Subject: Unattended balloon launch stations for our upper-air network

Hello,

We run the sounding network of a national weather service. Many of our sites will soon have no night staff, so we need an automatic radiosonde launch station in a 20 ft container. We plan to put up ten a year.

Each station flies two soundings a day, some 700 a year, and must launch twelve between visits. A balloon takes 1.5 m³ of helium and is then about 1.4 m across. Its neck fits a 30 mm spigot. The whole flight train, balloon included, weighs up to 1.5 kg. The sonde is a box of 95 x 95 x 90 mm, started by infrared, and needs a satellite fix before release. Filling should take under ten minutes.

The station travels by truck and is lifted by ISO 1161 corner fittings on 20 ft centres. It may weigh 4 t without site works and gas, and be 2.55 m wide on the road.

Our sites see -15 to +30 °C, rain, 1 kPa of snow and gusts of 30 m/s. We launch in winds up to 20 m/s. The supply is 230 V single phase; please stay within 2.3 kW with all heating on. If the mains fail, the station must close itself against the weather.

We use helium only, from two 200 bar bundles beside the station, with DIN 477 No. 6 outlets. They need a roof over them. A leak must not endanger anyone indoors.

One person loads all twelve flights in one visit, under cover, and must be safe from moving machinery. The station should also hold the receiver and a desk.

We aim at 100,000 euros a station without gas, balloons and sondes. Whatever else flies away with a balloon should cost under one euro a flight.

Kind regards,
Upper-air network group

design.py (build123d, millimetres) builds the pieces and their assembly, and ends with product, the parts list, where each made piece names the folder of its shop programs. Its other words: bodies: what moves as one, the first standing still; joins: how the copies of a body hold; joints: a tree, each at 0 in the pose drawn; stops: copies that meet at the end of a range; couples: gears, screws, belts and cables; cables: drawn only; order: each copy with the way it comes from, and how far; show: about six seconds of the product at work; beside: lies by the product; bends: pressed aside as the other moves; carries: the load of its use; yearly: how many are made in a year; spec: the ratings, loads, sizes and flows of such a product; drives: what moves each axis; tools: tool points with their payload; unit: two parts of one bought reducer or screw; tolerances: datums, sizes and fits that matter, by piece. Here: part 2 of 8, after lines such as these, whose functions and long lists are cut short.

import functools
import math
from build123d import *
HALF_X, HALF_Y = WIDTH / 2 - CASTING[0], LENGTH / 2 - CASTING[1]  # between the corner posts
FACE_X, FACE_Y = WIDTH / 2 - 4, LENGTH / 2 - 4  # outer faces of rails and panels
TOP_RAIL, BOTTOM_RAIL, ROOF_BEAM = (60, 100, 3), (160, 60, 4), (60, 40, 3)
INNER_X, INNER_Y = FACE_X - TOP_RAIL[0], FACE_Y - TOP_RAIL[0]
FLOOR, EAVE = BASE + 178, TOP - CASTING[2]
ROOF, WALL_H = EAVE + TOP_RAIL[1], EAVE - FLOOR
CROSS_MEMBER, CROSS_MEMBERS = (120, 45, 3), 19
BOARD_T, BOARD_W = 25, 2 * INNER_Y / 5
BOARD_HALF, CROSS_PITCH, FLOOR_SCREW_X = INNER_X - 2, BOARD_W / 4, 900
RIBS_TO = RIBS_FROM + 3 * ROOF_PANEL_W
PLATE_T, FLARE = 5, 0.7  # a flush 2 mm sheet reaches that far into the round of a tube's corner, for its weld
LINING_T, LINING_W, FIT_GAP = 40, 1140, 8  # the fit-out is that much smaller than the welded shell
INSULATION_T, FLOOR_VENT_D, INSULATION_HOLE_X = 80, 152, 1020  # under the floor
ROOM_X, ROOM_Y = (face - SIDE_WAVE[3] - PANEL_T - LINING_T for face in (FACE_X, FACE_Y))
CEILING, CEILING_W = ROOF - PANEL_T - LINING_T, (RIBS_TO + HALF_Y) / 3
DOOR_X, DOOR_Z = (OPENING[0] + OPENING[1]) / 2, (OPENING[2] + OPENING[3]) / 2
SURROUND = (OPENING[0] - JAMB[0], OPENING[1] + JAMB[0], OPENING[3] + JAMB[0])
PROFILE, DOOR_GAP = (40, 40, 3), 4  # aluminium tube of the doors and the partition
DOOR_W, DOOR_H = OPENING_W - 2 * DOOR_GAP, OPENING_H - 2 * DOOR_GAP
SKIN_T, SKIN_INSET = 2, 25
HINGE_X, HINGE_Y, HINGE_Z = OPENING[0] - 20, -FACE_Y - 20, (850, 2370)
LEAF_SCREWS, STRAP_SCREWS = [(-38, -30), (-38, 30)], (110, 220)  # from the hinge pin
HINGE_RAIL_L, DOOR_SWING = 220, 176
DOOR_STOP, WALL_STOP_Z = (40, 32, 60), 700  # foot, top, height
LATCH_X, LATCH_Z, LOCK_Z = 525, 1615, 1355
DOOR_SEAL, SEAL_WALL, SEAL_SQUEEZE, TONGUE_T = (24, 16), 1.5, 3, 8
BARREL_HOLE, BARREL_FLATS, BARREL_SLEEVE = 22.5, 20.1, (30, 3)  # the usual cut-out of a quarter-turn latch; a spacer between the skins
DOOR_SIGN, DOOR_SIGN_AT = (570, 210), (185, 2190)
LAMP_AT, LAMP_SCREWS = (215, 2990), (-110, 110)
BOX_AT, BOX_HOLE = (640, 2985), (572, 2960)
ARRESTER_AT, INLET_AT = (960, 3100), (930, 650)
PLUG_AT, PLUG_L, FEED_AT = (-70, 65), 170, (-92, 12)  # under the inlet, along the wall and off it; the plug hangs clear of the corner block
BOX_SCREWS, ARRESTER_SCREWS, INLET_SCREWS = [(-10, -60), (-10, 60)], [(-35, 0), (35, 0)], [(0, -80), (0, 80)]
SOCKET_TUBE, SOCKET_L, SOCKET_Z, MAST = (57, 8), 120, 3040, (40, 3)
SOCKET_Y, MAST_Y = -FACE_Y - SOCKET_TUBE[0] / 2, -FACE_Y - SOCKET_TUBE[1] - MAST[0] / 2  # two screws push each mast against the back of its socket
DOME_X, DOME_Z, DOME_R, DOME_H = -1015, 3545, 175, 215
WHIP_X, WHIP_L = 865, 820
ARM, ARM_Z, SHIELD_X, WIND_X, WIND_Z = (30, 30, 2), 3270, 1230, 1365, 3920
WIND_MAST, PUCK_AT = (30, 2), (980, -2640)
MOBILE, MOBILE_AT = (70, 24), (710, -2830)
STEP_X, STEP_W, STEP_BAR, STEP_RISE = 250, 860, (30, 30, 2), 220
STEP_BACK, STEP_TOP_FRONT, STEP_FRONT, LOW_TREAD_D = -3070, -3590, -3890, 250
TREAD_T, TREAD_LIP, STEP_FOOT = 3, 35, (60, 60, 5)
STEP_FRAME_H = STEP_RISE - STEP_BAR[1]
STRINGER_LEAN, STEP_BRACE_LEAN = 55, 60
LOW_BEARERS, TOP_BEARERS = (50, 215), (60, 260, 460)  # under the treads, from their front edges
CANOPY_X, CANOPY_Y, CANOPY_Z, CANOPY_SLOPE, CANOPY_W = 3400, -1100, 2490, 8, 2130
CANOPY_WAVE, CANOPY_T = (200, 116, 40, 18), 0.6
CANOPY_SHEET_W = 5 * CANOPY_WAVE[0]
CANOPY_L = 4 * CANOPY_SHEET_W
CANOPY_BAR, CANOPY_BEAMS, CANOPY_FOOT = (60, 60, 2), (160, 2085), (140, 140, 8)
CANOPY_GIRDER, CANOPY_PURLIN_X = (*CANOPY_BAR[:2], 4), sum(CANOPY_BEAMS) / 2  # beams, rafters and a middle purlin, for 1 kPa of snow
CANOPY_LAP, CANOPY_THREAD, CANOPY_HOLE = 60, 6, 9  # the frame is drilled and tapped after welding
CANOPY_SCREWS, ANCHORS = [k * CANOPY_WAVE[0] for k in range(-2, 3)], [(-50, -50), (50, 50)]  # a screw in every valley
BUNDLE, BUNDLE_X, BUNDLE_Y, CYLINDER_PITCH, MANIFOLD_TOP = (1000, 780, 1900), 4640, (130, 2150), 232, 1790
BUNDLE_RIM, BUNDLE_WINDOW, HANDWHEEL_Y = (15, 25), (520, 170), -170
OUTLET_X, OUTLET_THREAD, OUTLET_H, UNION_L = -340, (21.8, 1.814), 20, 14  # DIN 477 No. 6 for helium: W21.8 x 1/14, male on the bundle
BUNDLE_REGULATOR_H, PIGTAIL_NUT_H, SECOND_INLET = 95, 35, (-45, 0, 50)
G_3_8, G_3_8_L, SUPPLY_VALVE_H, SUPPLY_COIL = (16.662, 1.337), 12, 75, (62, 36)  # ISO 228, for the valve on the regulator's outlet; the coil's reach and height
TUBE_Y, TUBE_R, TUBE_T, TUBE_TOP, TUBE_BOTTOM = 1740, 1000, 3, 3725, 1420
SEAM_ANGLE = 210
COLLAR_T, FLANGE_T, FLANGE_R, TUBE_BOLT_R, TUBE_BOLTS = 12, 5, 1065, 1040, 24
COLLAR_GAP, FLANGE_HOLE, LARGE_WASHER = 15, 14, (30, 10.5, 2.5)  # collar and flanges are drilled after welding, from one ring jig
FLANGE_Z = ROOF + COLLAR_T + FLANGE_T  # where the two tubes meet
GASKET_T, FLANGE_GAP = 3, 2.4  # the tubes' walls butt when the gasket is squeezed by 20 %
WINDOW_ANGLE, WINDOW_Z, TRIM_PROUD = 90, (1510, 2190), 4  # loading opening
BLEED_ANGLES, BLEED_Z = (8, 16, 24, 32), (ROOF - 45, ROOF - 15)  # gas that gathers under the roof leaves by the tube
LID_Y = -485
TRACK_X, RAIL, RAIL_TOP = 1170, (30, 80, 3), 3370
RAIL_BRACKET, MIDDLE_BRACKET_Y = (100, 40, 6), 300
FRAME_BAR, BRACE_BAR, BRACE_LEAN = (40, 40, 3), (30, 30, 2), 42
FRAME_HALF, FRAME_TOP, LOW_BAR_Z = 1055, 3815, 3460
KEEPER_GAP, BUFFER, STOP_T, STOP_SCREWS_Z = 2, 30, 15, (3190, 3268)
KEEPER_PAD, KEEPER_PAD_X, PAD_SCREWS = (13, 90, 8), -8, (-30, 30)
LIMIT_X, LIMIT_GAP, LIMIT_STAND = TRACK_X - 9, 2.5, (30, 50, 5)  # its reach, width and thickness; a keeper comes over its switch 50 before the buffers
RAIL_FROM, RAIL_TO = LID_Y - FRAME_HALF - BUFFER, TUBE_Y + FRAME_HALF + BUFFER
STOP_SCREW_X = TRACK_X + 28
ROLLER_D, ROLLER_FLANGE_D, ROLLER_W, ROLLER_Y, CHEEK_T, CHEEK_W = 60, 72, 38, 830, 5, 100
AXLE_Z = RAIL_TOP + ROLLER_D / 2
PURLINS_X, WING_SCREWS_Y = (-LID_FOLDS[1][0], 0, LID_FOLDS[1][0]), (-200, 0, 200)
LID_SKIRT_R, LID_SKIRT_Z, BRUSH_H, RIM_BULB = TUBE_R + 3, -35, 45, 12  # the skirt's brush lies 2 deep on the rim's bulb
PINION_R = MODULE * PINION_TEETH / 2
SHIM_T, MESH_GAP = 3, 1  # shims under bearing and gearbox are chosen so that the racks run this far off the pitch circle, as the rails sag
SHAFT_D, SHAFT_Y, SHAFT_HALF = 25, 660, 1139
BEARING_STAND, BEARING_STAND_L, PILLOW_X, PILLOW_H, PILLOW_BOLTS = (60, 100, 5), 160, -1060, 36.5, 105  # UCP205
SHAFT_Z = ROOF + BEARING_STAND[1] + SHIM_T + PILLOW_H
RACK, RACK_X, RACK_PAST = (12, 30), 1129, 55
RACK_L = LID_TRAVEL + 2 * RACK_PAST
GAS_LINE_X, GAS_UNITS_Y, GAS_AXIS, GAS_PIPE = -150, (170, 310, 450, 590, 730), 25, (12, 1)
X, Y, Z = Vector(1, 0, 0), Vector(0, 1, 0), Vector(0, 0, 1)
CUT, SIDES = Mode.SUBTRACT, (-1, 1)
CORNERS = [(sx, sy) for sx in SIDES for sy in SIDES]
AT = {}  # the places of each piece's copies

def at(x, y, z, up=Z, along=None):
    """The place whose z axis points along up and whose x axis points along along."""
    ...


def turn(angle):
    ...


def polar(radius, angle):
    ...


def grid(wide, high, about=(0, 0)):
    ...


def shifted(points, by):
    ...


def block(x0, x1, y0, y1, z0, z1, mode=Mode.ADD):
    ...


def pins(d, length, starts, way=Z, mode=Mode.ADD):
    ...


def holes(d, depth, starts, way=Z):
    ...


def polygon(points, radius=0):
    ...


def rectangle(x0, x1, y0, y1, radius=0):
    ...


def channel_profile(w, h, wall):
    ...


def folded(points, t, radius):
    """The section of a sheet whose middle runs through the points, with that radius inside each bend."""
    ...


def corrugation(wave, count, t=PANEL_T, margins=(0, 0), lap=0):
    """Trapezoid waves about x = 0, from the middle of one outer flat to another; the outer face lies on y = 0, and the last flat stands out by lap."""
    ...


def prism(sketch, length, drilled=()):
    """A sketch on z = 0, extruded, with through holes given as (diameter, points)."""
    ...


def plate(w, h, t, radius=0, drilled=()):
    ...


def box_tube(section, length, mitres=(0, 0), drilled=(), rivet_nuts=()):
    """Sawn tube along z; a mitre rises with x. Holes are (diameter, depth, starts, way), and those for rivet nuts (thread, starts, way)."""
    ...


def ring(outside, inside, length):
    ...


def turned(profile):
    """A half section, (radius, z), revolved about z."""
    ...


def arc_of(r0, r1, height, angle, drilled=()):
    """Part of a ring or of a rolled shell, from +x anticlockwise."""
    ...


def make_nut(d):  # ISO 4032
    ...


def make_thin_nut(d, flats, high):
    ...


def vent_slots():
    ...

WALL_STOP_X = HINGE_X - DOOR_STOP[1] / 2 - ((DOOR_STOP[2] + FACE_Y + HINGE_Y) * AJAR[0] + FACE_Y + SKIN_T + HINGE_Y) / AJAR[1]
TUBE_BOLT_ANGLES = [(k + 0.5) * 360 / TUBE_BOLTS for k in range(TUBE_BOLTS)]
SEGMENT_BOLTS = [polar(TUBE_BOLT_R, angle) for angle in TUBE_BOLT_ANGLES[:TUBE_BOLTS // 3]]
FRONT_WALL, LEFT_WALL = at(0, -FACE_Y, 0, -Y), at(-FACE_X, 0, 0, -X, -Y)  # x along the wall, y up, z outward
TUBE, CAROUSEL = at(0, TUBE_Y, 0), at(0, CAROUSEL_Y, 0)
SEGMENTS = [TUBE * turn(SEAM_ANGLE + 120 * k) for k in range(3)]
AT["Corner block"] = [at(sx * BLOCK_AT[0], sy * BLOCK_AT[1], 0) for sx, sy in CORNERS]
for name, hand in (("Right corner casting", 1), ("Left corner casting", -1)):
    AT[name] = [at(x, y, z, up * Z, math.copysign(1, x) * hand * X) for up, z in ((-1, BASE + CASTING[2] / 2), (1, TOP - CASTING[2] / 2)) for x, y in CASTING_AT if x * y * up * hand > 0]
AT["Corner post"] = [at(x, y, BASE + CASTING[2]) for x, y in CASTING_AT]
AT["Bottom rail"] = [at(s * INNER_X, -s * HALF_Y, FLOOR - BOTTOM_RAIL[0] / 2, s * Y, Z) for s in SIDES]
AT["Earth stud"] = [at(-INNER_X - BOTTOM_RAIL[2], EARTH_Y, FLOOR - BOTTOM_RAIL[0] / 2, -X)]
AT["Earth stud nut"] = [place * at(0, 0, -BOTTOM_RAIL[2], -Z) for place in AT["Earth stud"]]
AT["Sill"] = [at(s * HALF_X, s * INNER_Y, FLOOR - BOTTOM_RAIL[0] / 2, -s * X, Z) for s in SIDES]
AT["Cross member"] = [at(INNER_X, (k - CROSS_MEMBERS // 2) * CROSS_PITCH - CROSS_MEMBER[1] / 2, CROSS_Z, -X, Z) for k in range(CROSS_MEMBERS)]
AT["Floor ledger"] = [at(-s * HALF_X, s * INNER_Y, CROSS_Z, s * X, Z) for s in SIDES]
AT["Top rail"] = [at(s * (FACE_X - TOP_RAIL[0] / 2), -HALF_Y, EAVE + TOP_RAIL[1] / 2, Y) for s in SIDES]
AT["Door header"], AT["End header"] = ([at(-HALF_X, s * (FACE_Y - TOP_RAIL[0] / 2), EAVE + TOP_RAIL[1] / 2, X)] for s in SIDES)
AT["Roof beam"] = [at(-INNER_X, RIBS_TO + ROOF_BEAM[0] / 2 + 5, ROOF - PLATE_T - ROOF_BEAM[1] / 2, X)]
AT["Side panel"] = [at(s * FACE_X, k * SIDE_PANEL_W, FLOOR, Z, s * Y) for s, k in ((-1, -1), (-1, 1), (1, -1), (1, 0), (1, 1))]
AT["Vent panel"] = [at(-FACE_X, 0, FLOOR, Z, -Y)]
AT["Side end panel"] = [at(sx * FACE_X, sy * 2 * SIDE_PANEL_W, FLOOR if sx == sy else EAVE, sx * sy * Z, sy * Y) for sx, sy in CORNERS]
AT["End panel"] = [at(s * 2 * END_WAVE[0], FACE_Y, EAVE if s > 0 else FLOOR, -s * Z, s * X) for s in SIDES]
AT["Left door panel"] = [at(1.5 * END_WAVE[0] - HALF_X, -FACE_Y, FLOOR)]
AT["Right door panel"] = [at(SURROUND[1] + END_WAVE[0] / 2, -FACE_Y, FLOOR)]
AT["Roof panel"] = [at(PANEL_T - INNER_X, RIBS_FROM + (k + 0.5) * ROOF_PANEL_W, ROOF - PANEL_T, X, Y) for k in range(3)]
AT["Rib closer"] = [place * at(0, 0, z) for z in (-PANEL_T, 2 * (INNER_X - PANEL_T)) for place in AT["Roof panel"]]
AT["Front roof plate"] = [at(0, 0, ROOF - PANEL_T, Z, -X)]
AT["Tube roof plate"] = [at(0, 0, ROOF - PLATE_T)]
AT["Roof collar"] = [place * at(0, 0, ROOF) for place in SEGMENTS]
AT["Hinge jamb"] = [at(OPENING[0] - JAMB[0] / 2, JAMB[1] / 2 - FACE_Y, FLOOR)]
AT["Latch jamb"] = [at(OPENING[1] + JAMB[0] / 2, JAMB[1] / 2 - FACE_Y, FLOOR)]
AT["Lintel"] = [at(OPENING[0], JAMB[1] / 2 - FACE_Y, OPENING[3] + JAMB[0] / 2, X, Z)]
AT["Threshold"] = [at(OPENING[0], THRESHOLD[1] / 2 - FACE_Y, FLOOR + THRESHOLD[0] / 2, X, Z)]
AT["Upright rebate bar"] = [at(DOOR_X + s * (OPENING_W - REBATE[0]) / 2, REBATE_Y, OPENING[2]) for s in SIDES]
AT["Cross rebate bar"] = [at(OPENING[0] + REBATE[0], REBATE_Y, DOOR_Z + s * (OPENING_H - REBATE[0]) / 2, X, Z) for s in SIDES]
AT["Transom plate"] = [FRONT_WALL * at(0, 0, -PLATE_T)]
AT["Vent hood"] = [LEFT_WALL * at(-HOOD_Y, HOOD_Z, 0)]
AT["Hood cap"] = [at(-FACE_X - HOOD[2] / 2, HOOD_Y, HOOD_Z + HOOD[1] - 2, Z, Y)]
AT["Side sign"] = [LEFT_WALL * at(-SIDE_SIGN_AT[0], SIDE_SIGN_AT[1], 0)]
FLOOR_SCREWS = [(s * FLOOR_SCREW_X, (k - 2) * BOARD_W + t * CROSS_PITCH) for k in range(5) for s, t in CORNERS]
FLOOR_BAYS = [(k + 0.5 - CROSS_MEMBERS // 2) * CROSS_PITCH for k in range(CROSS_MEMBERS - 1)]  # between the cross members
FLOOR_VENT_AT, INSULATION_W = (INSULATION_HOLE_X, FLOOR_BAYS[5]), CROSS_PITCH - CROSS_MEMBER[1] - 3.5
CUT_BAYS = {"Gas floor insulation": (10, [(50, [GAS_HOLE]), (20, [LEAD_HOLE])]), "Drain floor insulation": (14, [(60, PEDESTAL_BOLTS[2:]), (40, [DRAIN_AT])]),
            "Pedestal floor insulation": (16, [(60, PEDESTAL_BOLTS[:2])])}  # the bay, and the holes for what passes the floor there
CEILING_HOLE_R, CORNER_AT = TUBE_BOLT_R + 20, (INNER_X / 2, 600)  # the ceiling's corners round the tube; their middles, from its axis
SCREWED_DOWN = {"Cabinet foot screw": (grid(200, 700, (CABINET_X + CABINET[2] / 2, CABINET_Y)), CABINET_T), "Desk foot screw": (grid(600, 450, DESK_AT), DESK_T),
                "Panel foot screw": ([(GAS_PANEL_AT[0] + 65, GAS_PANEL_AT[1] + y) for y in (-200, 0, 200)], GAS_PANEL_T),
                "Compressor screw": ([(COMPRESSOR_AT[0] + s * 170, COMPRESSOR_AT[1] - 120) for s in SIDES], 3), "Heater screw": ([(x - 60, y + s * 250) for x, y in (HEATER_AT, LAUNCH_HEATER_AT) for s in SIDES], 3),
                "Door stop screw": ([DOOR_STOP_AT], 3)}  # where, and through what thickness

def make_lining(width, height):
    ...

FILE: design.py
def make_corner_lining(end, glands=()):
    """A corner of the ceiling at +x, before (-1) or behind (1) the tube, about its own middle; turned over, it fits at -x. It leaves the tube's bleed slots open."""
    edge, start = INNER_X - FIT_GAP, RIBS_TO + ROOF_BEAM[0] + 10
    far = [(edge, start), (2, start)] if end < 0 else [(edge, HALF_Y - FIT_GAP), (HALF_X - FIT_GAP, HALF_Y - FIT_GAP), (HALF_X - FIT_GAP, INNER_Y - FIT_GAP), (2, INNER_Y - FIT_GAP)]
    back = (-CORNER_AT[0], -TUBE_Y - end * CORNER_AT[1])
    with BuildPart() as panel:
        extrude(polygon(shifted([(2, TUBE_Y + 2 * end), (edge, TUBE_Y + 2 * end), *far], back)), amount=LINING_T / 2, both=True)
        for d, points in ((2 * CEILING_HOLE_R, [(0, TUBE_Y)]), (70, glands)):
            holes(d, LINING_T, [(*p, -LINING_T / 2) for p in shifted(points, back)])
    return panel.part


def make_vent_lining():
    with BuildPart() as panel:
        add(make_lining(LINING_W - 2, WALL_H - FIT_GAP))
        vent_slots()
    return panel.part


BOARD_NAMES = ["Door floor board", "Cabinet floor board", "Partition floor board", "Pedestal floor board", "End floor board"]
for k, name in enumerate(BOARD_NAMES):
    AT[name] = [at(0, (k - 2) * BOARD_W, FLOOR)]
AT["Floor screw"] = [at(x, y, FLOOR) for x, y in FLOOR_SCREWS]
AT["Floor nut"] = [at(x, y, FLOOR - BOARD_T - CROSS_MEMBER[2], -Z) for x, y in FLOOR_SCREWS]
for name, (points, through) in SCREWED_DOWN.items():
    AT[name] = [at(x, y, FLOOR + through) for x, y in points]
AT["Side lining"] = [at(s * (ROOM_X + LINING_T), k * LINING_W, FLOOR, Z, s * Y) for s in SIDES for k in range(-2, 3) if (s, k) != (-1, 0)]
AT["Vent lining"] = [at(-ROOM_X - LINING_T, 0, FLOOR, Z, -Y)]
AT["End lining"] = [at(s * HALF_X / 2, ROOM_Y, FLOOR) for s in SIDES]
AT["Left door lining"] = [at((SURROUND[0] - HALF_X) / 2, -ROOM_Y - LINING_T, FLOOR)]
AT["Right door lining"] = [at((SURROUND[1] + HALF_X) / 2, -ROOM_Y - LINING_T, FLOOR)]
AT["Ceiling lining"] = [at(FIT_GAP - INNER_X, (k + 0.5) * CEILING_W - HALF_Y, CEILING + LINING_T, X, -Y) for k in range(3)]
INSULATION_Z = FLOOR - BOARD_T - INSULATION_T
AT["Floor insulation"] = [at(0, FLOOR_BAYS[k], INSULATION_Z) for k in (1, 2, 3, 4, 6, 7, 8, 9, 11, 12, 13, 15, 17)]
AT["Pierced floor insulation"] = [at(0, FLOOR_BAYS[k], INSULATION_Z, Z, s * X) for k, s in zip((0, 5), SIDES)]
AT["End floor insulation"] = [at(0, s * (FLOOR_BAYS[-1] + (CROSS_PITCH - CROSS_MEMBER[1]) / 2 + INNER_Y) / 2, INSULATION_Z) for s in SIDES]
for name, (bay, _) in CUT_BAYS.items():
    AT[name] = [at(0, FLOOR_BAYS[bay], INSULATION_Z)]
CORNER_LININGS = [at(sx * CORNER_AT[0], TUBE_Y + sy * CORNER_AT[1], ROOF - PLATE_T - LINING_T / 2, sx * Z, sx * X) for sy, sx in CORNERS]
AT["Front corner lining"], AT["Gland corner lining"], AT["Rear corner lining"] = CORNER_LININGS[:1], CORNER_LININGS[1:2], CORNER_LININGS[2:]
AT["Floor vent"] = [at(*FLOOR_VENT_AT, FLOOR)]


# ================================================================ Outer door

DOOR = FRONT_WALL * at(DOOR_X, DOOR_Z, 0)  # the middle of the leaf's outer face
LATCH, LOCK = (LATCH_X - DOOR_X, LATCH_Z - DOOR_Z), (LATCH_X - DOOR_X, LOCK_Z - DOOR_Z)
STRAP_HOLES = [(HINGE_X + x - DOOR_X, z - DOOR_Z) for z in HINGE_Z for x in STRAP_SCREWS]
HINGE_RAIL_X = PROFILE[0] - DOOR_W / 2
DOOR_T = PROFILE[1] + 2 * SKIN_T


def frame_bar(length, drilled=()):
    """One side of a mitred frame of that outer length; +x is the outer edge."""
    return box_tube(PROFILE, length - PROFILE[0], (-45, 45), drilled)


def frame_places(place, w, h):
    """The stiles and the rails of a mitred frame about place."""
    x, y = (w - PROFILE[0]) / 2, (h - PROFILE[0]) / 2
    return [place * at(s * x, -y, 0, Y, s * X) for s in SIDES], [place * at(-x, s * y, 0, X, s * Y) for s in SIDES]


def make_door_stile():
    return frame_bar(DOOR_H)


def make_door_rail():
    return frame_bar(DOOR_W)


def make_hinge_rail():
    """Solid, for the hinge's screws."""
    with BuildPart() as rail:
        extrude(rectangle(-PROFILE[0] / 2, PROFILE[0] / 2, -PROFILE[1] / 2, PROFILE[1] / 2), amount=HINGE_RAIL_L)
        holes(6, 18, [(PROFILE[0] / 2, 0, x - HINGE_RAIL_X) for x, _ in STRAP_HOLES[:2]], -X)
    return rail.part


def door_skin(drilled=()):
    with BuildSketch() as cut_out:
        Circle(BARREL_HOLE / 2)
        Rectangle(BARREL_FLATS, BARREL_HOLE, mode=Mode.INTERSECT)
    with BuildPart() as skin:
        add(plate(DOOR_W - 2 * SKIN_INSET, DOOR_H - 2 * SKIN_INSET, SKIN_T, 0, drilled))
        for place in (LATCH, LOCK):
            extrude(Pos(*place) * cut_out.sketch, amount=SKIN_T, mode=CUT)
    return skin.part


def make_outer_skin():
    return door_skin([(6.6, STRAP_HOLES)])


def make_inner_skin():
    return door_skin()


def make_barrel_sleeve():
    return ring(BARREL_SLEEVE[0], BARREL_SLEEVE[0] - 2 * BARREL_SLEEVE[1], PROFILE[1])


def make_door_core():
    with BuildPart() as core:
        Box(DOOR_W - 2 * PROFILE[0] - 1, DOOR_H - 2 * PROFILE[0] - 1, PROFILE[1])
        for z in HINGE_Z:
            block(HINGE_RAIL_X, HINGE_RAIL_X + HINGE_RAIL_L + 2, z - DOOR_Z - 25, z - DOOR_Z + 25, -PROFILE[1], PROFILE[1], CUT)
        holes(BARREL_SLEEVE[0] + 0.4, PROFILE[1], [(*p, -PROFILE[1] / 2) for p in (LATCH, LOCK)])
    return core.part


def frame_of(w, h, wide, t, z=0):
    with BuildPart() as frame:
        extrude(Plane.XY.offset(z) * rectangle(-w / 2, w / 2, -h / 2, h / 2), amount=t)
        extrude(Plane.XY.offset(z) * rectangle(wide - w / 2, w / 2 - wide, wide - h / 2, h / 2 - wide), amount=t, mode=CUT)
    return frame.part


def make_bulb_seal(w, h, wide, t):
    """A hollow section, which 0.05 N per mm of its length squeezes by 3; its rounds are left off."""
    with BuildPart() as seal:
        add(frame_of(w, h, wide, t))
        add(frame_of(w - 2 * SEAL_WALL, h - 2 * SEAL_WALL, wide - 2 * SEAL_WALL, t - 2 * SEAL_WALL, SEAL_WALL), mode=CUT)
    return seal.part


def make_hinge_leaf():
    """On the jamb, about the pin."""
    face = -FACE_Y - HINGE_Y
    with BuildPart() as leaf:
        block(-55, 14, face - 6, face, -50, 50)
        for s in SIDES:
            pins(20, 15, [(0, 0, s * 20)], s * Z)
            block(-10, 10, 0, face, s * 20, s * 35)
        pins(10, 40, [(0, 0, -20)])
        holes(6.6, face, [(x, 0, z) for x, z in LEAF_SCREWS], Y)
    return leaf.part


def make_hinge_strap():
    skin = -FACE_Y - SKIN_T - HINGE_Y
    with BuildPart() as strap:
        pins(20, 39.8, [(0, 0, -19.9)])
        extrude(Plane.XY.offset(-19.9) * polygon([(0, -5), (50, -5), (90, skin - 8), (90, skin), (50, skin), (30, 5), (0, 5)]), amount=39.8)
        block(50, 250, skin - 8, skin, -35, 35)
        holes(10.1, 40, [(0, 0, -20)])
        holes(6.6, skin, [(x, 0, 0) for x in STRAP_SCREWS], Y)
    return strap.part


TONGUE_Z = INNER_Y - FACE_Y - SKIN_T - 0.2  # just behind the jamb; z points out of the door, from its skin
BARREL_END, BARREL_TOP, SQUARE_L, SPINDLE_THREAD_L = TONGUE_Z + 0.1, 14, TONGUE_T - 0.5, 22
LOCK_TONGUE_Z = TONGUE_Z - 2  # clear of the jamb, so that the lever alone squeezes the seal
DOGS_Z, DOG_ANGLE = (-28, -20), 134  # the dogs of plug and spindle leave each other a quarter turn


def barrel(profile):
    """M22 x 1.5, with two flats against turning."""
    with BuildPart() as piece:
        revolve(Plane.XZ * polygon(profile), Axis.Z)
        for s in SIDES:
            block(s * (BARREL_FLATS / 2 - 0.05), s * 12, -12, 12, LOCK_TONGUE_Z, 0, CUT)
    return piece.part


def make_latch_barrel():
    return barrel([(6.05, BARREL_END), (11, BARREL_END), (11, 0), (28, 0), (28, 8), (16, BARREL_TOP), (6.05, BARREL_TOP)])


def make_lock_cylinder():
    end, step = LOCK_TONGUE_Z + 0.1, DOGS_Z[0] - 3.1
    return barrel([(6.05, end), (11, end), (11, 0), (28, 0), (28, 10), (18, 24), (8.05, 24), (8.05, step), (6.05, step)])


def latch_spindle(d, tongue_z, head, square, thread, head_z=BARREL_TOP + 0.1):
    """From its head, which bears on the barrel, to the square that carries the tongue."""
    pins(d, head_z - tongue_z, [(0, 0, tongue_z)])
    pins(*head, [(0, 0, head_z)])
    block(-square / 2, square / 2, -square / 2, square / 2, tongue_z - SQUARE_L, tongue_z)
    holes(thread, SPINDLE_THREAD_L, [(0, 0, tongue_z - SQUARE_L)])


def make_door_handle():
    with BuildPart() as handle:
        latch_spindle(12, TONGUE_Z, (26, 44), 8, 6)
        extrude(Plane.XY.offset(42) * rectangle(-125, 0, -11, 11, 8), amount=14)
    return handle.part


def make_lock_spindle():
    """The inside lever turns it open while the tumblers hold the plug, so nobody can be locked in."""
    with BuildPart() as spindle:
        latch_spindle(12, LOCK_TONGUE_Z, (16, 3), 8, 6, DOGS_Z[0] - 3)
        revolve(Plane.XZ * rectangle(2, 8, DOGS_Z[0], DOGS_Z[1] - 0.1), Axis.Z, DOG_ANGLE)
    return spindle.part


def make_lock_plug():
    """Its dog pushes the spindle open or, turned the other way, shut; the key comes out in the middle."""
    with BuildPart() as plug:
        pins(16, 22 - DOGS_Z[1], [(0, 0, DOGS_Z[1])])
        revolve(Plane.XZ.rotated((0, 0, -DOG_ANGLE - 1)) * rectangle(2, 8, DOGS_Z[0] + 0.1, DOGS_Z[1]), Axis.Z, DOG_ANGLE)
        block(-1.2, 1.2, -4.5, 4.5, 0, 24, CUT)  # keyway
    return plug.part


def make_tongue(reach, half, square, knob):
    """With a lever that opens it from inside; its ramps draw the door onto the seal."""
    with BuildPart() as tongue:
        extrude(rectangle(-110, reach, -half, half, half - 3), amount=-TONGUE_T)
        for s in SIDES:
            extrude(Plane.YZ.offset(30) * polygon([(s * half / 5, 0), (s * half, 0), (s * half, -0.3 * half)]), amount=reach, dir=X, mode=CUT)
        extrude(Plane.XZ * polygon([(reach - 1.6 * half, 0), (reach, 0), (reach, -0.3 * half)]), amount=half, both=True, mode=CUT)
        pins(*knob, [(-95, 0, -TONGUE_T)], -Z)
        block(-square / 2 - 0.05, square / 2 + 0.05, -square / 2 - 0.05, square / 2 + 0.05, -TONGUE_T, 0, CUT)
    return tongue.part


def make_door_sign():
    return plate(*DOOR_SIGN, 2, 8)


AT["Door stile"], AT["Door rail"] = frame_places(DOOR * at(0, 0, -PROFILE[1] / 2), DOOR_W, DOOR_H)
AT["Hinge rail"] = [DOOR * at(HINGE_RAIL_X, z - DOOR_Z, -PROFILE[1] / 2, X, Z) for z in HINGE_Z]
AT["Outer skin"], AT["Inner skin"] = [DOOR], [DOOR * at(0, 0, -PROFILE[1] - SKIN_T)]
AT["Door core"] = [DOOR * at(0, 0, -PROFILE[1] / 2)]
AT["Door seal"] = [DOOR * at(0, 0, SEAL_SQUEEZE - PROFILE[1] - DOOR_SEAL[1])]
AT["Hinge leaf"] = AT["Hinge strap"] = [at(HINGE_X, HINGE_Y, z) for z in HINGE_Z]
AT["Leaf screw"] = [FRONT_WALL * at(HINGE_X + x, z + dz, 6) for z in HINGE_Z for x, dz in LEAF_SCREWS]
AT["Hinge rivet nut"] = [place * at(0, 0, -6) for place in AT["Leaf screw"]]
AT["Strap screw"] = [DOOR * at(x, y, SKIN_T + 8) for x, y in STRAP_HOLES]
AT["Latch barrel"] = AT["Door handle"] = [DOOR * at(*LATCH, SKIN_T)]
AT["Lock cylinder"] = AT["Lock plug"] = AT["Lock spindle"] = [DOOR * at(*LOCK, SKIN_T)]
AT["Barrel sleeve"] = [DOOR * at(*p, -PROFILE[1]) for p in (LATCH, LOCK)]
AT["Barrel nut"] = [DOOR * at(*p, SKIN_T - DOOR_T, -Z) for p in (LATCH, LOCK)]
AT["Latch tongue"] = [DOOR * at(*p, SKIN_T + z) for p, z in ((LATCH, TONGUE_Z), (LOCK, LOCK_TONGUE_Z))]
AT["Tongue screw"] = [place * at(0, 0, -TONGUE_T, -Z) for place in AT["Latch tongue"]]
AT["Door sign"] = [FRONT_WALL * at(*DOOR_SIGN_AT, SKIN_T)]


# ================================================================ Antennas, sensors and fittings on the door end

MAST_SCREWS_Z, CLAMP_SCREW_L = (25, SOCKET_L - 25), 8


def make_mast_socket():
    with BuildPart() as socket:
        pins(SOCKET_TUBE[0], SOCKET_L, [(0, 0)])
        holes(SOCKET_TUBE[0] - 2 * SOCKET_TUBE[1], SOCKET_L, [(0, 0)])
        holes(8, SOCKET_TUBE[0], [(0, 0, z) for z in MAST_SCREWS_Z], -Y)
    return socket.part


MAST_Z, CLAMP_SCREW_Z, CLAMP_PLAY = SOCKET_Z - 30, -13, 0.6  # a set screw in each mast clamp takes up its play
CLAMP_R, WIND_CLAMP_R = MAST[0] / 2 + CLAMP_PLAY, WIND_MAST[0] / 2 + CLAMP_PLAY
ARM_Y = MAST_Y - (MAST[0] + ARM[0]) / 2


def make_mast():
    return ring(MAST[0], MAST[0] - 2 * MAST[1], DOME_Z + 40 - MAST_Z)


def make_sensor_arm():
    """The shield's screw passes through its lower wall and bears on the upper one."""
    spot = [(-ARM[0] / 2, 0, SHIELD_X - WHIP_X + 25)]
    return box_tube(ARM, WIND_X - WHIP_X + 50, drilled=[(9, ARM[0], spot, X), (15, ARM[2], spot, X)])


def make_wind_mast():
    return ring(WIND_MAST[0], WIND_MAST[0] - 2 * WIND_MAST[1], WIND_Z + 30 - ARM_Z - ARM[0] / 2)


def make_dome_antenna():
    with BuildPart() as dome:
        with BuildSketch(Plane.XZ):
            with BuildLine():
                Polyline((0, DOME_H), (0, 40), (CLAMP_R, 40), (CLAMP_R, -25), (32, -25), (32, 0), (DOME_R, 0), (DOME_R, 14), (DOME_R - 9, 20), (DOME_R - 9, DOME_H - DOME_R + 9))
                RadiusArc((DOME_R - 9, DOME_H - DOME_R + 9), (0, DOME_H), 9 - DOME_R)
            make_face()
        revolve(axis=Axis.Z)
        holes(6, 40, [(0, 0, CLAMP_SCREW_Z)], -Y)
    return dome.part


def make_whip_antenna():
    with BuildPart() as whip:
        add(turned([(CLAMP_R, -50), (27, -50), (27, 30), (15, 45), (15, WHIP_L - 70), (19, WHIP_L - 70), (19, WHIP_L - 40), (0, WHIP_L - 40), (0, 0), (CLAMP_R, 0)]))
        holes(6, 40, [(0, 0, CLAMP_SCREW_Z)], -Y)
    return whip.part


def make_wind_sensor():
    """Ultrasonic: four posts carry a roof over the measuring gap."""
    with BuildPart() as sensor:
        revolve(Plane.XZ * polygon([(WIND_CLAMP_R, -30), (24, -30), (24, 20), (62, 55), (62, 72), (0, 72), (0, 0), (WIND_CLAMP_R, 0)]), Axis.Z)
        pins(8, 32, [(*polar(52, 45 + 90 * k), 72) for k in range(4)])
        revolve(Plane.XZ * polygon([(0, 104), (62, 104), (62, 114), (30, 126), (0, 126)]), Axis.Z)
        holes(6, 40, [(0, 0, CLAMP_SCREW_Z)], -Y)
    return sensor.part


def make_radiation_shield():
    plates = [p for k in range(6) for p in ((30, 14 + 20 * k), (62, 10 + 20 * k), (52, 24 + 20 * k), (30, 26 + 20 * k))]
    return turned([(4, 0), (14, 0), (14, 10), *plates, (0, 128), (0, 16), (4, 16)])


def make_gnss_antenna():
    return turned([(0, 0), (42, 0), (42, 30), (46, 34), (46, 50), (34, 72), (14, 84), (0, 86)])


def make_mobile_antenna():
    r, high = MOBILE[0] / 2, MOBILE[1]
    return turned([(0, 0), (r, 0), (r, high - 10), (r - 10, high - 2), (0, high)])


def make_door_lamp():
    with BuildPart() as lamp:
        block(-130, 130, -14, 14, 0, 4)
        extrude(Plane.YZ * polygon([(-25, 4), (45, 4), (45, 70), (10, 100), (-25, 70)], 3), amount=95, both=True)
        holes(5.5, 4, [(x, 0) for x in LAMP_SCREWS])
    return lamp.part


def make_grommet(bore, hole, wall):
    return turned([(bore / 2, 0), (hole / 2, 0), (hole / 2, wall), (hole / 2 + 3, wall), (hole / 2 + 3, wall + 3), (bore / 2, wall + 3)])


def make_wall_box(w, h, deep, screws):
    """A closed plastic box with screw wells, on z = 0."""
    with BuildPart() as box:
        extrude(rectangle(-w / 2, w / 2, -h / 2, h / 2, 8), amount=deep)
        chamfer(box.edges().group_by(Axis.Z)[-1], 3)
        holes(5.5, deep, screws)
        holes(12, deep, [(x, y, 4) for x, y in screws])
    return box.part


def make_mains_inlet():
    """CEE 16 A appliance inlet with its plug hanging from it."""
    with BuildPart() as inlet:
        extrude(rectangle(-110, 110, -110, 110, 12), amount=110)
        chamfer(inlet.edges().group_by(Axis.Z)[-1], 8)
        pins(75, 110, [(PLUG_AT[0], -110, PLUG_AT[1])], -Y)
        pins(45, PLUG_L, [(PLUG_AT[0], -110, PLUG_AT[1])], -Y)
        holes(5.5, 110, INLET_SCREWS)
        holes(12, 110, [(x, y, 4) for x, y in INLET_SCREWS])
    return inlet.part


AT["Mast socket"] = [at(x, SOCKET_Y, SOCKET_Z) for x in (DOME_X, WHIP_X)]
AT["Mast"] = [at(x, MAST_Y, MAST_Z) for x in (DOME_X, WHIP_X)]
AT["Mast screw"], AT["Mast screw nut"] = ([at(x, y, SOCKET_Z + z, -Y) for x in (DOME_X, WHIP_X) for z in MAST_SCREWS_Z] for y in (MAST_Y - MAST[0] / 2 - 20, SOCKET_Y - SOCKET_TUBE[0] / 2))
AT["Sensor arm"] = [at(WHIP_X - 25, ARM_Y, ARM_Z, X, Z)]
AT["Wind mast"] = [at(WIND_X, ARM_Y, ARM_Z + ARM[0] / 2)]
AT["Dome antenna"] = [at(DOME_X, MAST_Y - CLAMP_PLAY, DOME_Z)]
AT["Whip antenna"] = [at(WHIP_X, MAST_Y - CLAMP_PLAY, DOME_Z + 40)]
AT["Wind sensor"] = [at(WIND_X, ARM_Y - CLAMP_PLAY, WIND_Z + 30)]
AT["Clamp screw"] = [AT[name][0] * at(0, 2 * CLAMP_PLAY - r - CLAMP_SCREW_L, CLAMP_SCREW_Z, -Y) for name, r in (("Dome antenna", CLAMP_R), ("Whip antenna", CLAMP_R), ("Wind sensor", WIND_CLAMP_R))]
AT["Radiation shield"] = [at(SHIELD_X, ARM_Y, ARM_Z + ARM[0] / 2)]
AT["Shield screw"] = [at(SHIELD_X, ARM_Y, ARM_Z + ARM[0] / 2 - ARM[2], -Z)]
AT["GNSS antenna"], AT["Mobile antenna"] = ([at(*p, ROOF)] for p in (PUCK_AT, MOBILE_AT))
AT["Door lamp"] = [FRONT_WALL * at(*LAMP_AT, 0)]
AT["Lamp grommet"] = [FRONT_WALL * at(*LAMP_AT, 0, -Z)]
AT["Lamp screw"] = [FRONT_WALL * at(LAMP_AT[0] + x, LAMP_AT[1], 4) for x in LAMP_SCREWS]
AT["Antenna box"] = [FRONT_WALL * at(*BOX_AT, 0)]
AT["Arrester box"] = [FRONT_WALL * at(*ARRESTER_AT, 0)]
AT["Mains inlet"] = [FRONT_WALL * at(*INLET_AT, 0)]
AT["Wall box screw"] = [FRONT_WALL * at(*p, 4) for p in shifted(BOX_SCREWS, BOX_AT) + shifted(ARRESTER_SCREWS, ARRESTER_AT)]
AT["Wall box rivet nut"] = [place * at(0, 0, -4) for place in AT["Wall box screw"]]
AT["Inlet screw"] = [FRONT_WALL * at(*p, 4) for p in shifted(INLET_SCREWS, INLET_AT)]
AT["Wall stop"], AT["Wall stop screw"] = ([FRONT_WALL * at(WALL_STOP_X, WALL_STOP_Z, z)] for z in (0, 3))


# ================================================================ Step

STEP_SIDES = [STEP_X + s * (STEP_W - STEP_BAR[0]) / 2 for s in SIDES]
LOW_BAR, HIGH_BAR = (k * STEP_RISE - TREAD_T - STEP_BAR[1] / 2 for k in (1, 2))  # heights of the side bars' middles
BAR_CLEAR = 8  # the side bars end short of the treads' bends


def slant(section, rise, lean):
    """A strut between two level faces that are rise apart, leaning by lean from upright."""
    return box_tube(section, rise / math.cos(math.radians(lean)), (lean, lean))


def leaning(x, y, z, lean, toward):
    """Its place, with its foot at x, y, z."""
    c, s = polar(1, lean)
    return at(x, y, z, Z * c + toward * s, toward * c - Z * s)


def make_tread(deep):
    y = deep / 2 - TREAD_T / 2
    return prism(folded([(-y, -TREAD_LIP), (-y, -TREAD_T / 2), (y, -TREAD_T / 2), (y, -TREAD_LIP)], TREAD_T, 4), STEP_W)


def make_step_back_leg():
    return box_tube(STEP_BAR, HIGH_BAR - STEP_BAR[1] / 2 - STEP_FOOT[2])


def make_step_front_leg():
    return box_tube(STEP_BAR, LOW_BAR - STEP_BAR[1] / 2 - STEP_FOOT[2])


def make_step_top_bar():
    return box_tube(STEP_BAR, STEP_BACK - STEP_TOP_FRONT - 2 * BAR_CLEAR)


def make_step_low_bar():
    return box_tube(STEP_BAR, STEP_BACK - STEP_FRONT - 2 * BAR_CLEAR - STEP_BAR[0])


def make_step_bearer():
    return box_tube(STEP_BAR, STEP_W - 2 * STEP_BAR[0])


def make_step_stringer():
    return slant(STEP_BAR, STEP_FRAME_H - TREAD_T, STRINGER_LEAN)


def make_step_brace():
    return slant(STEP_BAR, STEP_FRAME_H, STEP_BRACE_LEAN)


def make_step_foot():
    return plate(*STEP_FOOT, 8)


LEG_Y = (STEP_BACK - BAR_CLEAR - STEP_BAR[0] / 2, STEP_FRONT + BAR_CLEAR + STEP_BAR[0] / 2)
AT["Step foot"] = [at(x, y, 0) for y in LEG_Y for x in STEP_SIDES]
AT["Step back leg"], AT["Step front leg"] = ([at(x, y, STEP_FOOT[2]) for x in STEP_SIDES] for y in LEG_Y)
AT["Step top bar"] = [at(x, STEP_TOP_FRONT + BAR_CLEAR, HIGH_BAR, Y) for x in STEP_SIDES]
AT["Step low bar"] = [at(x, STEP_FRONT + BAR_CLEAR, LOW_BAR, Y) for x in STEP_SIDES]
AT["Step bearer"] = [at(STEP_SIDES[0] + STEP_BAR[0] / 2, front + y, z, X) for front, ys, z in ((STEP_FRONT, LOW_BEARERS, LOW_BAR), (STEP_TOP_FRONT, TOP_BEARERS, HIGH_BAR)) for y in ys]
AT["Step stringer"] = [leaning(x, STEP_FRONT + 75, STEP_RISE, STRINGER_LEAN, Y) for x in STEP_SIDES]
AT["Step brace"] = [leaning(x, STEP_BACK - 80, LOW_BAR + STEP_BAR[1] / 2, STEP_BRACE_LEAN, -Y) for x in STEP_SIDES]
AT["Top tread"] = [at(STEP_X - STEP_W / 2, (STEP_BACK + STEP_TOP_FRONT) / 2, 2 * STEP_RISE, X)]

AT["Low tread"] = [at(STEP_X - STEP_W / 2, STEP_FRONT + LOW_TREAD_D / 2, STEP_RISE, X)]


def make_top_tread():
    return make_tread(STEP_BACK - STEP_TOP_FRONT)


def make_low_tread():
    """One lip, at the front."""
    y = LOW_TREAD_D / 2 - TREAD_T / 2
    return prism(folded([(-y, -TREAD_LIP), (-y, -TREAD_T / 2), (LOW_TREAD_D / 2, -TREAD_T / 2)], TREAD_T, 4), STEP_W)


# ================================================================ Canopy and gas bundles

CANOPY = Location((CANOPY_X, CANOPY_Y, CANOPY_Z), (0, -CANOPY_SLOPE, 0))  # x runs up the slope, on the sheets' outer face
BEAM_Z = -CANOPY_WAVE[3] - CANOPY_T - CANOPY_BAR[1] / 2
POST_Y = (CANOPY_BAR[0] / 2 + 20, CANOPY_L - CANOPY_BAR[0] / 2 - 20)
POST_TOPS = [[(CANOPY * at(x, y, BEAM_Z - CANOPY_BAR[1] / 2)).position for y in POST_Y] for x in CANOPY_BEAMS]
SHEET_Y = [(k + 0.5) * CANOPY_SHEET_W for k in range(4)]
SCREW_ROWS, PURLIN_FROM = (*CANOPY_BEAMS, CANOPY_PURLIN_X), POST_Y[0] + CANOPY_BAR[0] / 2


def make_canopy_sheet():
    """Its last crest laps over the first one of the next sheet."""
    with BuildPart() as sheet:
        extrude(corrugation(CANOPY_WAVE, 5, CANOPY_T, (CANOPY_LAP / 2, CANOPY_LAP / 2), CANOPY_T), amount=CANOPY_W, dir=Z)
        holes(CANOPY_HOLE, 30, [(x, 0, z) for x in CANOPY_SCREWS for z in SCREW_ROWS], Y)
    return sheet.part


def make_canopy_beam(start=0):
    """It ends that far short of both ends of the roof."""
    screws = [(CANOPY_GIRDER[0] / 2, 0, y + dy - start) for y in SHEET_Y for dy in CANOPY_SCREWS]
    return box_tube(CANOPY_GIRDER, CANOPY_L - 2 * start, drilled=[(CANOPY_THREAD, CANOPY_GIRDER[2], screws, -X)])


def make_canopy_purlin():
    return make_canopy_beam(PURLIN_FROM)


def make_roofing_screw():
    """M6 x 16, with its washer under a hexagon head."""
    r = CANOPY_THREAD / 2
    with BuildPart() as screw:
        add(turned([(0, -14), (r - 0.5, -14), (r, -13.5), (r, 0), (9.5, 0), (9.5, 1.2), (6, 2), (0, 2)]))
        with BuildSketch(Plane.XY.offset(2)):
            RegularPolygon(5, 6, major_radius=False)
        extrude(amount=4)
    return screw.part


def make_canopy_rafter():
    return box_tube(CANOPY_GIRDER, CANOPY_BEAMS[1] - CANOPY_BEAMS[0] - CANOPY_BAR[0])


def make_canopy_post(row):
    return box_tube(CANOPY_BAR, POST_TOPS[row][0].Z - CANOPY_FOOT[2], (0, CANOPY_SLOPE))


def make_canopy_foot():
    return plate(*CANOPY_FOOT, 10, [(13, ANCHORS)])


def make_anchor():
    """M12, with its washer and nut. The 80 mm of it that lie in the slab are left off, with their mass."""
    with BuildPart() as anchor:
        pins(12, CANOPY_FOOT[2] + 20, [(0, 0)])
        pins(24, 2.5, [(0, 0, CANOPY_FOOT[2])])
        with Locations((0, 0, CANOPY_FOOT[2] + 2.5)):
            add(make_nut(12))
    return anchor.part


def make_bundle_frame():
    """Its waist band and two top bars hold the cylinders."""
    w, d, h = BUNDLE
    with BuildPart() as frame:
        block(-w / 2, w / 2, -d / 2, d / 2, 0, 120)
        for z0, z1, x, y in ((h - 300, h, w / 2 - 25, d / 2 - 25), (950, 1010, 2 * CYLINDER_PITCH - 2, 1.5 * CYLINDER_PITCH - 2)):
            block(-w / 2, w / 2, -d / 2, d / 2, z0, z1)
            block(-x, x, -y, y, z0, z1, CUT)
        block(-w / 2, 25 - w / 2, -BUNDLE_WINDOW[0] / 2, BUNDLE_WINDOW[0] / 2, MANIFOLD_TOP - BUNDLE_WINDOW[1] + 40, MANIFOLD_TOP + 40, CUT)  # for the main valve
        for s in SIDES:
            block(-w / 2, w / 2, s * 100 - 20, s * 100 + 20, MANIFOLD_TOP, MANIFOLD_TOP + 40)
        for x, y in grid(w - 50, d - 50):
            block(x - 25, x + 25, y - 25, y + 25, 0, h)
        add(frame_of(w + 2 * BUNDLE_RIM[0], d + 2 * BUNDLE_RIM[0], 25 + BUNDLE_RIM[0], BUNDLE_RIM[1], h - BUNDLE_RIM[1]))
    return frame.part


def make_bundle_cylinders():
    """Twelve 50 litre cylinders on one manifold."""
    spots = [((i - 1.5) * CYLINDER_PITCH, (j - 1) * CYLINDER_PITCH) for i in range(4) for j in range(3)]
    with BuildPart() as pack:
        with Locations(*spots):
            add(turned([(0, 120), (114, 120), (114, 1560), (95, 1630), (45, 1680), (20, 1690), (20, 1780), (0, 1780)]))
        block(-380, 380, -260, 260, MANIFOLD_TOP - 30, MANIFOLD_TOP)
        pins(24, 70, [(-380, HANDWHEEL_Y, MANIFOLD_TOP - 15)], -X)  # main valve
        pins(70, 20, [(-440, HANDWHEEL_Y, MANIFOLD_TOP - 15)], -X)
        pins(OUTLET_THREAD[0], OUTLET_H, [(OUTLET_X, 0, MANIFOLD_TOP)])
        holes(8, OUTLET_H, [(OUTLET_X, 0, MANIFOLD_TOP)])
    return pack.part


def union_nut(nipple_l):
    """It draws its nipple onto the outlet's face, z = 0; nut and nipple are drawn as one."""
    with BuildPart() as union:
        with BuildSketch(Plane.XY.offset(-UNION_L)):
            RegularPolygon(15, 6, major_radius=False)
        extrude(amount=UNION_L + 10)
        pins(16, nipple_l, [(0, 0)])
        holes(OUTLET_THREAD[0], UNION_L, [(0, 0)], -Z)
    return union.part


def make_bundle_regulator():
    """Its second inlet takes the other bundle's pigtail."""
    with BuildPart() as regulator:
        add(union_nut(BUNDLE_REGULATOR_H))
        pins(54, 50, [(0, 0, 25)])
        pins(44, 70, [(0, 0, 50)], X)  # spring dome, with the relief valve
        pins(16, -SECOND_INLET[0], [SECOND_INLET], X)
        pins(G_3_8[0], G_3_8_L, [(0, 0, BUNDLE_REGULATOR_H)], -Z)  # outlet
        for s in SIDES:
            pins(14, 40, [(0, 0, 50)], s * Y)
            pins(50, 25, [(0, s * 40, 50)], s * Y)  # gauge
    return regulator.part


def make_supply_valve():
    """Open only while a balloon is filled, so a leak indoors loses no more than the 3 litres in the line."""
    reach, high = SUPPLY_COIL
    with BuildPart() as valve:
        add(make_thin_nut(8, 27, high - 20))
        block(-20, 20, -20, 20, high - 20, high + 20)
        pins(22, SUPPLY_VALVE_H, [(0, 0)])
        pins(36, reach, [(0, 0, high)], X)
        holes(G_3_8[0], G_3_8_L, [(0, 0)])
        holes(8, SUPPLY_VALVE_H, [(0, 0)])
        holes(GAS_PIPE[0], PIPE_IN, [(0, 0, SUPPLY_VALVE_H)], -Z)
    return valve.part


AT["Canopy sheet"] = [CANOPY * at(0, y, 0, X, -Y) for y in SHEET_Y]
AT["Canopy screw"] = [CANOPY * at(x, y + dy, -CANOPY_WAVE[3]) for y in SHEET_Y for dy in CANOPY_SCREWS for x in SCREW_ROWS]
AT["Canopy beam"] = [CANOPY * at(x, 0, BEAM_Z, Y, Z) for x in CANOPY_BEAMS]
AT["Canopy purlin"] = [CANOPY * at(CANOPY_PURLIN_X, PURLIN_FROM, BEAM_Z, Y, Z)]
AT["Canopy rafter"] = [CANOPY * at(CANOPY_BEAMS[0] + CANOPY_BAR[0] / 2, y, BEAM_Z, X) for y in POST_Y]
AT["Short canopy post"], AT["Tall canopy post"] = ([at(p.X, p.Y, CANOPY_FOOT[2]) for p in row] for row in POST_TOPS)
AT["Canopy foot"] = [at(p.X, p.Y, 0) for row in POST_TOPS for p in row]
AT["Anchor"] = [place * at(x, y, 0) for place in AT["Canopy foot"] for x, y in ANCHORS]
AT["Bundle frame"] = AT["Bundle cylinders"] = [at(BUNDLE_X, y, 0) for y in BUNDLE_Y]
AT["Bundle regulator"], AT["Pigtail nut"] = ([at(BUNDLE_X + OUTLET_X, y, MANIFOLD_TOP + OUTLET_H)] for y in BUNDLE_Y)
AT["Supply valve"] = [AT["Bundle regulator"][0] * at(0, 0, BUNDLE_REGULATOR_H - G_3_8_L)]


# ================================================================ Launch tube

def make_upper_tube_segment():
    return arc_of(TUBE_R - TUBE_T, TUBE_R, TUBE_TOP - FLANGE_Z, 120)


def make_lower_tube_segment():
    return arc_of(TUBE_R - TUBE_T, TUBE_R, FLANGE_Z - TUBE_BOTTOM, 120)


def make_window_segment():
    with BuildPart() as segment:
        revolve(Plane.XZ * rectangle(TUBE_R - TUBE_T, TUBE_R, 0, FLANGE_Z - TUBE_BOTTOM), Axis.Z, 120)
        revolve(Plane.XZ.rotated((0, 0, 60 - WINDOW_ANGLE / 2)) * rectangle(TUBE_R - 10, TUBE_R + 10, *(z - TUBE_BOTTOM for z in WINDOW_Z)), Axis.Z, WINDOW_ANGLE, mode=CUT)
        for angle in BLEED_ANGLES:
            revolve(Plane.XZ.rotated((0, 0, angle)) * rectangle(TUBE_R - 10, TUBE_R + 10, *(z - TUBE_BOTTOM for z in BLEED_Z)), Axis.Z, 4, mode=CUT)
    return segment.part


def edge_trim():
    """The section of an EPDM channel over the tube's wall; x is the radius, and the wall's edge lies on y = 0."""
    with BuildSketch() as section:
        add(rectangle(TUBE_R - TUBE_T - 3, TUBE_R + 3, -10, TRIM_PROUD, 2.5))
        add(rectangle(TUBE_R - TUBE_T, TUBE_R, -10, 0), mode=CUT)
    return section.sketch


def make_curved_trim(angle):
    with BuildPart() as trim:
        revolve(Plane.XZ * edge_trim(), Axis.Z, angle)
    return trim.part


def make_short_window_trim():
    return prism(edge_trim(), WINDOW_Z[1] - WINDOW_Z[0] - 2 * TRIM_PROUD)


def make_tube_gasket():
    return prism(Circle(FLANGE_R), GASKET_T, [(2 * TUBE_R + 10, [(0, 0)]), (FLANGE_HOLE, [polar(TUBE_BOLT_R, angle) for angle in TUBE_BOLT_ANGLES])])


def make_tube_flange():
    return arc_of(TUBE_R, FLANGE_R, FLANGE_T, 120, [(FLANGE_HOLE, SEGMENT_BOLTS)])


def make_rim_trim():
    """EPDM edge profile with a bulb, pushed over the tube's rim at z = 0 and bonded."""
    with BuildPart() as trim:
        revolve(Plane.XZ * rectangle(TUBE_R - 16, TUBE_R + 22, -32, RIM_BULB, 10), Axis.Z)
        revolve(Plane.XZ * rectangle(TUBE_R - TUBE_T, TUBE_R, -32, 0), Axis.Z, mode=CUT)
    return trim.part


AT["Upper tube segment"] = [place * at(0, 0, FLANGE_Z) for place in SEGMENTS]
AT["Window segment"], AT["Lower tube segment"] = ([place * at(0, 0, TUBE_BOTTOM) for place in some] for some in (SEGMENTS[:1], SEGMENTS[1:]))
AT["Tube flange"] = [place * at(0, 0, z) for z in (FLANGE_Z - FLANGE_T, FLANGE_Z + FLANGE_GAP) for place in SEGMENTS]
AT["Tube washer"] = [TUBE * at(*polar(TUBE_BOLT_R, SEAM_ANGLE + angle), FLANGE_Z + FLANGE_GAP + FLANGE_T) for angle in TUBE_BOLT_ANGLES]
AT["Tube bolt"] = [place * at(0, 0, LARGE_WASHER[2]) for place in AT["Tube washer"]]
AT["Tube gasket"] = [SEGMENTS[0] * at(0, 0, FLANGE_Z + (FLANGE_GAP - GASKET_T) / 2)]
AT["Long window trim"] = [SEGMENTS[0] * turn(60 + s * WINDOW_ANGLE / 2) * at(0, 0, z, -s * Z) for s, z in zip(SIDES, WINDOW_Z)]
AT["Short window trim"] = [place * at(0, 0, TRIM_PROUD) for place in AT["Long window trim"]]
AT["Rim trim"], AT["Foot trim"] = [TUBE * at(0, 0, TUBE_TOP)], [TUBE * at(0, 0, TUBE_BOTTOM, -Z)]


# ================================================================ Lid rails

RAIL_BOTTOM = RAIL_TOP - RAIL[1]
KEEPER_Z = RAIL_BOTTOM - KEEPER_GAP - KEEPER_PAD[2] - CHEEK_T  # the underside of the keepers' feet
BRACKET_BACK = FACE_X - RAIL_BRACKET[1]  # the rail's inner half stays free for the keepers
BRACKETS_Y = (RAIL_FROM + RAIL_BRACKET[0] / 2, MIDDLE_BRACKET_Y, RAIL_TO - RAIL_BRACKET[0] / 2)


def make_lid_rail():
    return box_tube(RAIL, RAIL_TO - RAIL_FROM)


def make_rail_bracket():
    with BuildPart() as bracket:
        extrude(channel_profile(*RAIL_BRACKET), amount=RAIL_BOTTOM - ROOF)
        holes(9, RAIL_BRACKET[0], [(-RAIL_BRACKET[0] / 2, STOP_SCREW_X - BRACKET_BACK, z - ROOF) for z in STOP_SCREWS_Z], X)
    return bracket.part


def make_end_stop():
    """x runs outward from the rail's middle, y is the height."""
    edge = FACE_X - TRACK_X
    outline = [(5, STOP_SCREWS_Z[0] - 20), (edge, STOP_SCREWS_Z[0] - 20), (edge, RAIL_TOP), (20, LOW_BAR_Z + 20), (-20, LOW_BAR_Z + 20), (-20, RAIL_BOTTOM)]
    return prism(polygon(outline, 5), STOP_T, [(9, [(STOP_SCREW_X - TRACK_X, z) for z in STOP_SCREWS_Z]), (8, [(0, LOW_BAR_Z)])])


def make_buffer():
    return turned([(0, -20), (4, -20), (4, 0), (15, 0), (15, BUFFER - 2), (13, BUFFER), (0, BUFFER)])


def make_switch_stand():
    """It stands on the top rail; the switch slides into its slot at x = 0."""
    reach, wide, t = LIMIT_STAND
    high = STAND_TOP - ROOF - t / 2
    with BuildPart() as stand:
        extrude(Plane.XZ * folded([(reach, 0), (reach, high), (-15, high)], t, t), amount=wide / 2, both=True)
        with BuildSketch(Plane.XY.offset(high)):
            with Locations((-10, 0)):
                SlotCenterToCenter(20, 12.5)
        extrude(amount=t, both=True, mode=CUT)
    return stand.part


LIMITS_Y, STAND_TOP = (LID_Y - ROLLER_Y, TUBE_Y + ROLLER_Y), ROOF + BEARING_STAND[1]
RAIL_ENDS = {-1: RAIL_FROM, 1: RAIL_TO}
AT["Lid rail"] = [at(s * TRACK_X, RAIL_FROM, RAIL_TOP - RAIL[1] / 2, Y) for s in SIDES]
AT["Rail bracket"] = [at(s * BRACKET_BACK, y, ROOF, Z, -s * Y) for s in SIDES for y in BRACKETS_Y]
AT["End stop"] = [at(sx * TRACK_X, RAIL_ENDS[sy] + STOP_T * (sy + sx) / 2, 0, -sx * Y, sx * X) for sx, sy in CORNERS]
AT["End stop screw"] = [at(sx * STOP_SCREW_X, RAIL_ENDS[sy] + sy * STOP_T, z, sy * Y) for sx, sy in CORNERS for z in STOP_SCREWS_Z]
AT["End stop nut"] = [place * at(0, 0, -STOP_T - RAIL_BRACKET[2], -Z) for place in AT["End stop screw"]]
AT["Buffer"] = [at(sx * TRACK_X, RAIL_ENDS[sy], LOW_BAR_Z, -sy * Y) for sx, sy in CORNERS]
AT["Switch stand"] = [at(LIMIT_X, y, ROOF) for y in LIMITS_Y]
AT["Lid limit switch"] = [at(LIMIT_X, y, KEEPER_Z - LIMIT_GAP, -Z) for y in LIMITS_Y]
AT["Sensor nut"] = [at(LIMIT_X, y, z, up) for y in LIMITS_Y for z, up in ((STAND_TOP, Z), (STAND_TOP - LIMIT_STAND[2], -Z))]


# ================================================================ Carriage and lid

CARRIAGE = at(0, LID_Y, 0)
BAR = FRAME_BAR[0]
POST_AT, TOP_BAR_Z = FRAME_HALF - BAR / 2, FRAME_TOP - BAR / 2
BRACE_RISE = FRAME_TOP - BAR - LOW_BAR_Z - BAR / 2
RACK_PITCH_Z = SHAFT_Z + PINION_R + MESH_GAP
RACK_FROM = SHAFT_Y + RACK_PAST - RACK_L
CHEEK_TOP = LOW_BAR_Z + BAR / 2 - 8 - AXLE_Z


def make_carriage_side_bar():
    """Mitred to the posts; +x is up."""
    return box_tube(FRAME_BAR, 2 * POST_AT, (-45, 45), rivet_nuts=[(6, [(BAR / 2, 0, POST_AT + y) for y in WING_SCREWS_Y], -X)])
